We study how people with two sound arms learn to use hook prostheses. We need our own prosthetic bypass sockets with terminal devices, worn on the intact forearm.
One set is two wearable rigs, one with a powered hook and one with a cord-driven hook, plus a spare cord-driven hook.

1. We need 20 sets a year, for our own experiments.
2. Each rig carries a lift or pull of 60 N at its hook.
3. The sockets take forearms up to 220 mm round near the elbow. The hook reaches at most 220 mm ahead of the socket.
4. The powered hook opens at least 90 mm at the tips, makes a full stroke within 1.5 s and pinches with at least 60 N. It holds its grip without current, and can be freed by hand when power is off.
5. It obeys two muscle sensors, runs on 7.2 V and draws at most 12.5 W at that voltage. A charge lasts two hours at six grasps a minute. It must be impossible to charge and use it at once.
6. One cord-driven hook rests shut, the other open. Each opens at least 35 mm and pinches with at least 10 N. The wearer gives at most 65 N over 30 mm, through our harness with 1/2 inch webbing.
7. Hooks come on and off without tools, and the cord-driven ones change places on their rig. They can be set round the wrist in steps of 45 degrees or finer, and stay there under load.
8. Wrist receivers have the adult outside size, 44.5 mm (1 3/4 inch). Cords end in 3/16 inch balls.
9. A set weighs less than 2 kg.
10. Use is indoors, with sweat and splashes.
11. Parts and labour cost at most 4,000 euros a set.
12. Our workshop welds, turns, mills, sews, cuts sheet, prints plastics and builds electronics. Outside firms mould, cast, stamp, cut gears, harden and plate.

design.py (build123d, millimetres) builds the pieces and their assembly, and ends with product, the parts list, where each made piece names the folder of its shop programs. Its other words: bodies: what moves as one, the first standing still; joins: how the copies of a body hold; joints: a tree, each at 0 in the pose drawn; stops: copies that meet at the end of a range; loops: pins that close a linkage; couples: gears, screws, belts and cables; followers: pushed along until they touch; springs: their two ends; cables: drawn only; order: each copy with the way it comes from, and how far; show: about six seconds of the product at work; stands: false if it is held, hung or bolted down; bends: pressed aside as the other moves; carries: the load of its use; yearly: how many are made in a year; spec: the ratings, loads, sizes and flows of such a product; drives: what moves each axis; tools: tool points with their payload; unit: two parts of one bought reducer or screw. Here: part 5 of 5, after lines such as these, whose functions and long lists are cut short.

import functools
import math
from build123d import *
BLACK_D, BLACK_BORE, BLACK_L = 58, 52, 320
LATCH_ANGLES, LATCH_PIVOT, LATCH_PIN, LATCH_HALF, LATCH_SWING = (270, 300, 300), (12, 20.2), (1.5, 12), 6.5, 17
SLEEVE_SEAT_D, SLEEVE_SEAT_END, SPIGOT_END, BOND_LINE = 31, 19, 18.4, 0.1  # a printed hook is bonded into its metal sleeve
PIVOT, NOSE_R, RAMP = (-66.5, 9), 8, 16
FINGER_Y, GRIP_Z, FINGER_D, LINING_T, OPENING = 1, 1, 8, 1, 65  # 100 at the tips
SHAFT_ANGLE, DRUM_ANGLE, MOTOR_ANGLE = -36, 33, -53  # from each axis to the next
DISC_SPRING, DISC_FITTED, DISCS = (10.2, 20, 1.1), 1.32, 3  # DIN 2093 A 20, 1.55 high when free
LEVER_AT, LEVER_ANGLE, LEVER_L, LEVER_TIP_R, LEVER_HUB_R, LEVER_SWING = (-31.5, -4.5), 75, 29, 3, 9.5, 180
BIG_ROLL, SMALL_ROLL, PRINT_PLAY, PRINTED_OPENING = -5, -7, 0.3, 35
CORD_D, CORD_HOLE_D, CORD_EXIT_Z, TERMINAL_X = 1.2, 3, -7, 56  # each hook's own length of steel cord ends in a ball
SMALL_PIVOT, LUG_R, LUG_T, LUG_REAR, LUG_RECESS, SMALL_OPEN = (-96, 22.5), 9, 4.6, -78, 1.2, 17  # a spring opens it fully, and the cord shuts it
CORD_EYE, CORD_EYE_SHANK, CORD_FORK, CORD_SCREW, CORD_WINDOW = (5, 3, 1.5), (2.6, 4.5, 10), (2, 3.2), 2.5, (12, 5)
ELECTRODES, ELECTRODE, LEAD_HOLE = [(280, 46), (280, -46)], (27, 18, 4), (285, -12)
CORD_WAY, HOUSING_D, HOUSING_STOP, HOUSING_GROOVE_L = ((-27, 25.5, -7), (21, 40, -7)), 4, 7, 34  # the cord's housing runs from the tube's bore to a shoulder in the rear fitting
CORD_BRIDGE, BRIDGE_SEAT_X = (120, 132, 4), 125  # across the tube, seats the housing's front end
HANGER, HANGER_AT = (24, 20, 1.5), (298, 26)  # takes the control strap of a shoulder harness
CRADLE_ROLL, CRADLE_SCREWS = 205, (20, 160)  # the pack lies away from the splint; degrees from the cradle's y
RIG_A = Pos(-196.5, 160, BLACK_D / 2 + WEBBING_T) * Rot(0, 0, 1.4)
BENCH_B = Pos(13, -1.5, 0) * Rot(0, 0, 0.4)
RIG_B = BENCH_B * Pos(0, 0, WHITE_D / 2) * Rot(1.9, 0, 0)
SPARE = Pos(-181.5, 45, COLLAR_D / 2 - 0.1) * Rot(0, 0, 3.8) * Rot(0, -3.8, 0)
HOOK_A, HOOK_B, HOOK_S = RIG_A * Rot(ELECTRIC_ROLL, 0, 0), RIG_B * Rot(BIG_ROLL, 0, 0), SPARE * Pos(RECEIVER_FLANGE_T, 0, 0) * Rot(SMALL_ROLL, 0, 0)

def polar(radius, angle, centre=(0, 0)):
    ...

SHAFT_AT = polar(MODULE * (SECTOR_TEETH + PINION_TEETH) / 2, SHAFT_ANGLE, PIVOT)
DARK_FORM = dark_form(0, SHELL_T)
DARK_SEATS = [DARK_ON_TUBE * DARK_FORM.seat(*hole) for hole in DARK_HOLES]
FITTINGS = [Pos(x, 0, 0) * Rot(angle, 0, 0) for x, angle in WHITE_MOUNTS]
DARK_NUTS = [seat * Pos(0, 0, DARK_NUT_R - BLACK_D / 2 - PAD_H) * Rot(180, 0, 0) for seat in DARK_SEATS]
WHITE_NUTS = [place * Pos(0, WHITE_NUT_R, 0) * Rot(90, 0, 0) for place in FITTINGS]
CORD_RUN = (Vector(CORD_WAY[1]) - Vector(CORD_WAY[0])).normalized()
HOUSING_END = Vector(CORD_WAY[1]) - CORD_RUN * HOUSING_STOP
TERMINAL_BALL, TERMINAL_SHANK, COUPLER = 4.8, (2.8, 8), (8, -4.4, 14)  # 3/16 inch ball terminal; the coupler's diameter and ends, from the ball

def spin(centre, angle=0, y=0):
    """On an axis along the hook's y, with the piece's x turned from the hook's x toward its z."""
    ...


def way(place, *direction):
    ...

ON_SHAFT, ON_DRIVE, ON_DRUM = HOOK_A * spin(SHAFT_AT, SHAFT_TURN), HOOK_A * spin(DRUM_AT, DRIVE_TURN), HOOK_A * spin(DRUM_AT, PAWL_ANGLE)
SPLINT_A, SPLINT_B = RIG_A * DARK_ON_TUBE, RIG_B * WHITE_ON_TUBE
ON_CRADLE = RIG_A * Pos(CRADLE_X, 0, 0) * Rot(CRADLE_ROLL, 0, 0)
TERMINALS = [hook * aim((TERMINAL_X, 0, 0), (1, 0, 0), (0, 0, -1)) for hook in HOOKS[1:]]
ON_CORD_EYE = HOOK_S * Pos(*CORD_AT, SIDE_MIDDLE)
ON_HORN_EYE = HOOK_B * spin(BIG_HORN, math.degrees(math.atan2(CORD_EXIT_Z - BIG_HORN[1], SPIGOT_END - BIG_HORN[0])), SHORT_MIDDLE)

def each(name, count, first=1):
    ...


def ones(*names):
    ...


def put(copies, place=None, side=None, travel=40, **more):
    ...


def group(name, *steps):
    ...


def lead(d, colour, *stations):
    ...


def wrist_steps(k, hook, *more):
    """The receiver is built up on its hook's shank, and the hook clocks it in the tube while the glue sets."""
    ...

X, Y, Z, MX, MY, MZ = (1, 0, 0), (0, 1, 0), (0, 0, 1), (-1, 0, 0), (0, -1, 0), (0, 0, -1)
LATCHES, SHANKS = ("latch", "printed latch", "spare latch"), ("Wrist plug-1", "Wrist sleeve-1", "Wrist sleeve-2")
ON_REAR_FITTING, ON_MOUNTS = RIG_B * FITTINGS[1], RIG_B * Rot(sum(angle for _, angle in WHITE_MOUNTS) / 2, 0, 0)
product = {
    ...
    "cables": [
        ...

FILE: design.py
        lead(CORD_D, "light grey plastic", ("cord eye", ON_CORD_EYE, (CORD_EYE_SHANK[2], 0, 0), X),
             ("spare hook", HOOK_S, (SPIGOT_END, -4, 2), (12, 1, 0)), ("frame", TERMINALS[1], (0, 0, -TERMINAL_SHANK[1]), Z)),
        # The tube's own cord runs in a lined Bowden housing to the hanger. The wearer's harness is no part of the set.
        lead(CORD_D, "light grey plastic", ("frame", TERMINALS[0], (0, 0, COUPLER[2]), Z), ("frame", RIG_B, (BRIDGE_SEAT_X, 0, 0), X)),
        lead(HOUSING_D, "black plastic", ("frame", RIG_B, (BRIDGE_SEAT_X, 0, 0), X), ("frame", RIG_B, (CORD_BRIDGE[1], 0, 0), X),
             ("frame", ON_REAR_FITTING, Vector(CORD_WAY[0]) - CORD_RUN * 5, CORD_RUN), ("frame", ON_REAR_FITTING, HOUSING_END, CORD_RUN)),
        lead(CORD_D, "light grey plastic", ("frame", ON_REAR_FITTING, HOUSING_END, CORD_RUN), ("frame", ON_REAR_FITTING, CORD_WAY[1], (10, 1, 0)), ("frame", RIG_B, (267, 35.5, -6), (4, -1.2, -2)),
             ("frame", BENCH_B, (*HANGER_AT, HANGER[2]), X)),
    ],
    # Flange sealant goes between the frame halves and under the wrist plug, thread locker on every screw and nut in metal. Leads are soldered to the coaxial plug and socket on the bench.
    "order": [
        put("Black tube-1"), put("Front wrap-1", in_place="wound"),
        group("dark splint", put("Dark shell-1"), put("Dark liner-1", SPLINT_A, X, 400), put("Grommet-1", SPLINT_A * DARK_FORM.seat(*LEAD_HOLE), MZ, 10),
              *[step for k, seat, reach in zip((1, 2), DARK_SEATS, (-100, 140)) for step in (
                  group(f"stud plate {k}", put(f"Stud plate-{k}"), put(f"Splint screw-{k}", RIG_A * seat, Z), put(f"Plate cushion-{k}", RIG_A * seat, Z)),
                  put(f"@stud plate {k}", path=[way(RIG_A * seat, 0, 0, 25), way(SPLINT_A, reach, 0, 0)]))],
              *[put(f"Electrode-{k}", path=[way(SPLINT_A * DARK_FORM.seat(*at), 0, 0, 20), way(SPLINT_A, 130, 0, 0)]) for k, at in enumerate(ELECTRODES, 1)]),
        put("@dark splint", RIG_A, (0, 0.5, 0.87)), *[put(f"Splint nut-{k}", path=[way(RIG_A * place, 0, 0, 25), way(RIG_A, BLACK_L, 0, 0)]) for k, place in enumerate(DARK_NUTS, 1)],
        *[put(copy, in_place="wound") for copy in ones("Tube strap", "Front strap", "Dark hook patch", "Dark hook strap", "Dark loop strap")],
        *wrist_steps(0, group("electric hook",
              put("Belt frame-1"), put(["Pivot bush-1", "Pawl pin-1", *each("Frame dowel", 2)], HOOK_A, Y), put("Lever stop pin-1", HOOK_A, Z),
              put("Release spindle-1", path=[way(HOOK_A, 0, 0, -9), way(HOOK_A, 0, 30, 0)]),
              put(ones("Motor", "Motor rotor"), HOOK_A, Y), put(each("Motor screw", 2), HOOK_A, MY),
              group("gear train", put("Pinion shaft-1"), *[put([f"Bearing outer ring-{k}", f"Bearing inner ring-{k}"], HOOK_A, side) for k, side in ((1, MY), (2, Y), (3, Y))],
                    put("Sector gear-1", HOOK_A * spin(PIVOT, SHAFT_ANGLE), MX),
                    group("drum", put("Drum-1"), put(ones("Backlock", "Backlock rotor"), HOOK_A, Y), put(ones("Gearbox", "Gearbox sun", "Gearbox carrier"), HOOK_A, Y)),
                    put("@drum", HOOK_A * spin(SHAFT_AT, DRUM_ANGLE), X)), put("@gear train", HOOK_A, Y), put("Release pawl-1", HOOK_A, Y),
              group("gear side", put("Gear frame-1"), put("Pivot bush-2", HOOK_A, MY), put("Ferrule-2", HOOK_A, MX),
                    put("Fixed finger-1", HOOK_A, MX), put("Finger pin-2", HOOK_A, Y), put("Fixed lining-1", HOOK_A, Z)),
              put("@gear side", HOOK_A, Y), put(each("Frame screw", 3), HOOK_A, Y), put("Pivot O-ring-1", HOOK_A, MY), put("Pivot O-ring-2", HOOK_A, Y),
              put("Clutch hub-1", HOOK_A, Y), put("Wheel pin-1", ON_SHAFT, X), *[put(copy, HOOK_A, Y) for copy in ("Gear wheel-1", "Clutch washer-1", *each("Clutch spring", DISCS), "Clutch nut-1")],
              group("drive pinion", put("Drive pinion-1"), put(ones("Pinion bearing outer ring", "Pinion bearing inner ring"), HOOK_A, Y)), put("@drive pinion", HOOK_A, Y),
              put("Pinion set screw-1", ON_DRIVE, X), put("Pinion bracket-1", HOOK_A, Y), put(each("Bracket screw", 2), HOOK_A, Y),
              group("belt drive", put("Large pulley-1"), put("Motor pulley-1", HOOK_A, MY), put("Belt-1", in_place="wound")), put("@belt drive", HOOK_A, MY),  # the belt is looped over the loose pulleys
              put("Nose shield-1", HOOK_A, (-0.7, 0, 0.7)), put(each("Shield screw", 2), HOOK_A, Z),
              group("moving finger", put("Yoke-1"), put("Ferrule-1", HOOK_A, MX), put("Moving finger-1", HOOK_A, MX), put("Finger pin-1", HOOK_A, Y), put("Moving lining-1", HOOK_A, MZ)),
              put("@moving finger", HOOK_A, Z), put("Hexagon axle-1", HOOK_A, MY), put("Axle set screw-1", HOOK_A, MZ),
              put("Pawl spring-1", HOOK_A, X), group("wrist plug", put("Wrist plug-1"), put("Coaxial socket-1", HOOK_A, X)), put("@wrist plug", HOOK_A, X), put(each("Wrist screw", 4), HOOK_A, X), put("Wrist O-ring-1", HOOK_A, X),
              put(each("Standoff", 2), HOOK_A, Y), put("Controller board-1", HOOK_A, Y), put(each("Board screw", 2), HOOK_A, Y),
              put("Gear gasket-1", HOOK_A, Y), put("Gear cover-1", HOOK_A, Y), put(each("Gear cover screw", 2), HOOK_A, Y),
              put("Belt gasket-1", HOOK_A, MY), put("Belt cover-1", HOOK_A, MY), put(each("Belt cover screw", 3), HOOK_A, MY),
              *[put(copy, HOOK_A, Z) for copy in ones("Lever O-ring", "Release lever", "Lever screw", "Port seal", "Port screw")]), put("Coaxial plug-1", RIG_A, X)),
        group("battery", put("Cradle-1"), put(ones("Switch", "Switch rocker"), RIG_A, X), put("Charging socket-1", RIG_A, X), put("Socket nut-1", path=[way(ON_CRADLE, -25, 0, 0), way(ON_CRADLE, 0, 0, -30)]),
              put("Battery pack-1", ON_CRADLE, Z), put("Charger-1", ON_CRADLE, MZ), put(each("Lead connector", 3), RIG_A, MX)),
        put("@battery", RIG_A, X, 80), *[put(f"Cradle screw-{k}", ON_CRADLE, (0, *polar(1, angle)), 15) for k, angle in enumerate(CRADLE_SCREWS, 1)],

        put("White tube-1", RIG_B, Z, 80), put(ones("Bore tape", "Flange tape"), in_place="wound"),
        group("white splint", put("White shell-1"), put("White liner-1", SPLINT_B, X, 350),
              group("stay", put("Stay-1"), *[put(f"Fitting screw-{k}", RIG_B * place, Y) for k, place in enumerate(FITTINGS, 1)], put("Stay cushion-1", ON_MOUNTS, Y)),
              put("@stay", path=[way(ON_MOUNTS, 0, 28, 0), way(SPLINT_B, 250, 0, 0)]), *[put(copy, in_place="wound") for copy in ones("Hook patch", "Wrist strap", "Window tab", "Tongue tab", "Wing tab")],
              *[put(copy, RIG_B * place, MY) for copy, place in zip(ones("Front fitting", "Rear fitting"), FITTINGS)]),
        put("@white splint", ON_MOUNTS, Y, 10), *[put(f"Fitting nut-{k}", path=[way(RIG_B * place, 0, 0, 30), way(RIG_B, 200, 0, 0)]) for k, place in enumerate(WHITE_NUTS, 1)],
        *[put(copy, in_place="wound") for copy in ones("White hook strap", "White loop strap")],
        *wrist_steps(1, group("printed hook", put("Big hook body-1"), put(ones("Pivot insert", "Tenon insert"), HOOK_B, Y), *[put(copy, HOOK_B, MX, 90) for copy in ones("Jack nut", "Spring cap", "Closing spring")],
              group("short finger", put("Short moving finger-1"), put("Cord eye-2", ON_HORN_EYE, X), put("Horn pin-1", HOOK_B, Y)),
              put("@short finger", path=[way(HOOK_B, -6, 0, 0), way(HOOK_B, 0, 0, -50)]), put("Pivot pin-1", HOOK_B, Y, 60),
              put("Short fixed finger-1", HOOK_B, MX), put("Tenon pin-1", HOOK_B, Y, 60), put(ones("Pivot set screw", "Tenon set screw"), HOOK_B, Y),
              put("Wrist sleeve-1", HOOK_B, X), put("Jack screw-1", HOOK_B, X, 60), put("Wrist O-ring-2", HOOK_B, X))),
        *[put(copy, in_place="threaded") for copy in ones("Ball terminal", "Cord coupler", "Cord hanger")],

        put("Collar-1", SPARE, Z, 80),
        *wrist_steps(2, group("spare hook", put("Small hook body-1"), put("Lug insert-1", HOOK_S, MZ), put("Side lever-1", HOOK_S, Y), put("Side lever pin-1", HOOK_S, MZ), put("Lever band-1", in_place="wound"),
              group("link", put("Link-1"), put("Spare opening spring-1", HOOK_S, Z)), put("@link", HOOK_S, X, 125), put("Link pin-1", HOOK_S, MZ), put("Neck pin-1", HOOK_S, MZ),  # a fork holds the spring back for its pin
              put("Cord eye-1", HOOK_S, X, 80), put("Cord screw-1", HOOK_S, MZ),
              put("Long fixed finger-1", HOOK_S, MX), put("Tang pin-1", HOOK_S, MY),
              group("long finger", put("Long moving finger-1"), put("Pivot sleeve-1", HOOK_S, Z)), put("@long finger", HOOK_S, MX),
              put("Pivot screw-1", HOOK_S, Z), put("Heel pin-1", HOOK_S, MZ), put("Wrist sleeve-2", HOOK_S, X), put("Wrist O-ring-3", HOOK_S, X))),
        put("Collar core-1", SPARE, X, 50), put("Ball terminal-2", in_place="threaded"),
    ],
    "show": [{"move": {"switch": 22, **dict.fromkeys(LATCHES, LATCH_HALF)}, "seconds": 0.3},
             {"move": {"wrist": -60, "printed wrist": -90, "spare wrist": 90}, "seconds": 1},
             {"move": dict.fromkeys(LATCHES, 0), "seconds": 0.2},
             {"move": {"finger": OPENING, "printed finger": PRINTED_OPENING, "spare finger": -SMALL_OPEN}, "seconds": 1.2},
             {"move": {"finger": 0, "printed finger": 0, "spare finger": 0}, "seconds": 1.2},
             {"move": dict.fromkeys(LATCHES, LATCH_HALF), "seconds": 0.2},
             {"move": {"wrist": 0, "printed wrist": 0, "spare wrist": 0}, "seconds": 1},
             {"move": {"release": LEVER_SWING, **dict.fromkeys(LATCHES, 0)}, "seconds": 0.6}, {"move": {"release": 0}, "seconds": 0.6}],
    "carries": [{"on": ["Fixed finger-1"], "newtons": 60}, {"on": ["Short fixed finger-1"], "newtons": 60}],
    "stands": False,  # worn on the forearm
    "spec": {"grams": 1620, "volts": 7.2, "watts": 12.5, "loads": [{"joint": "finger", "newton_metres": 5.9}]},
}
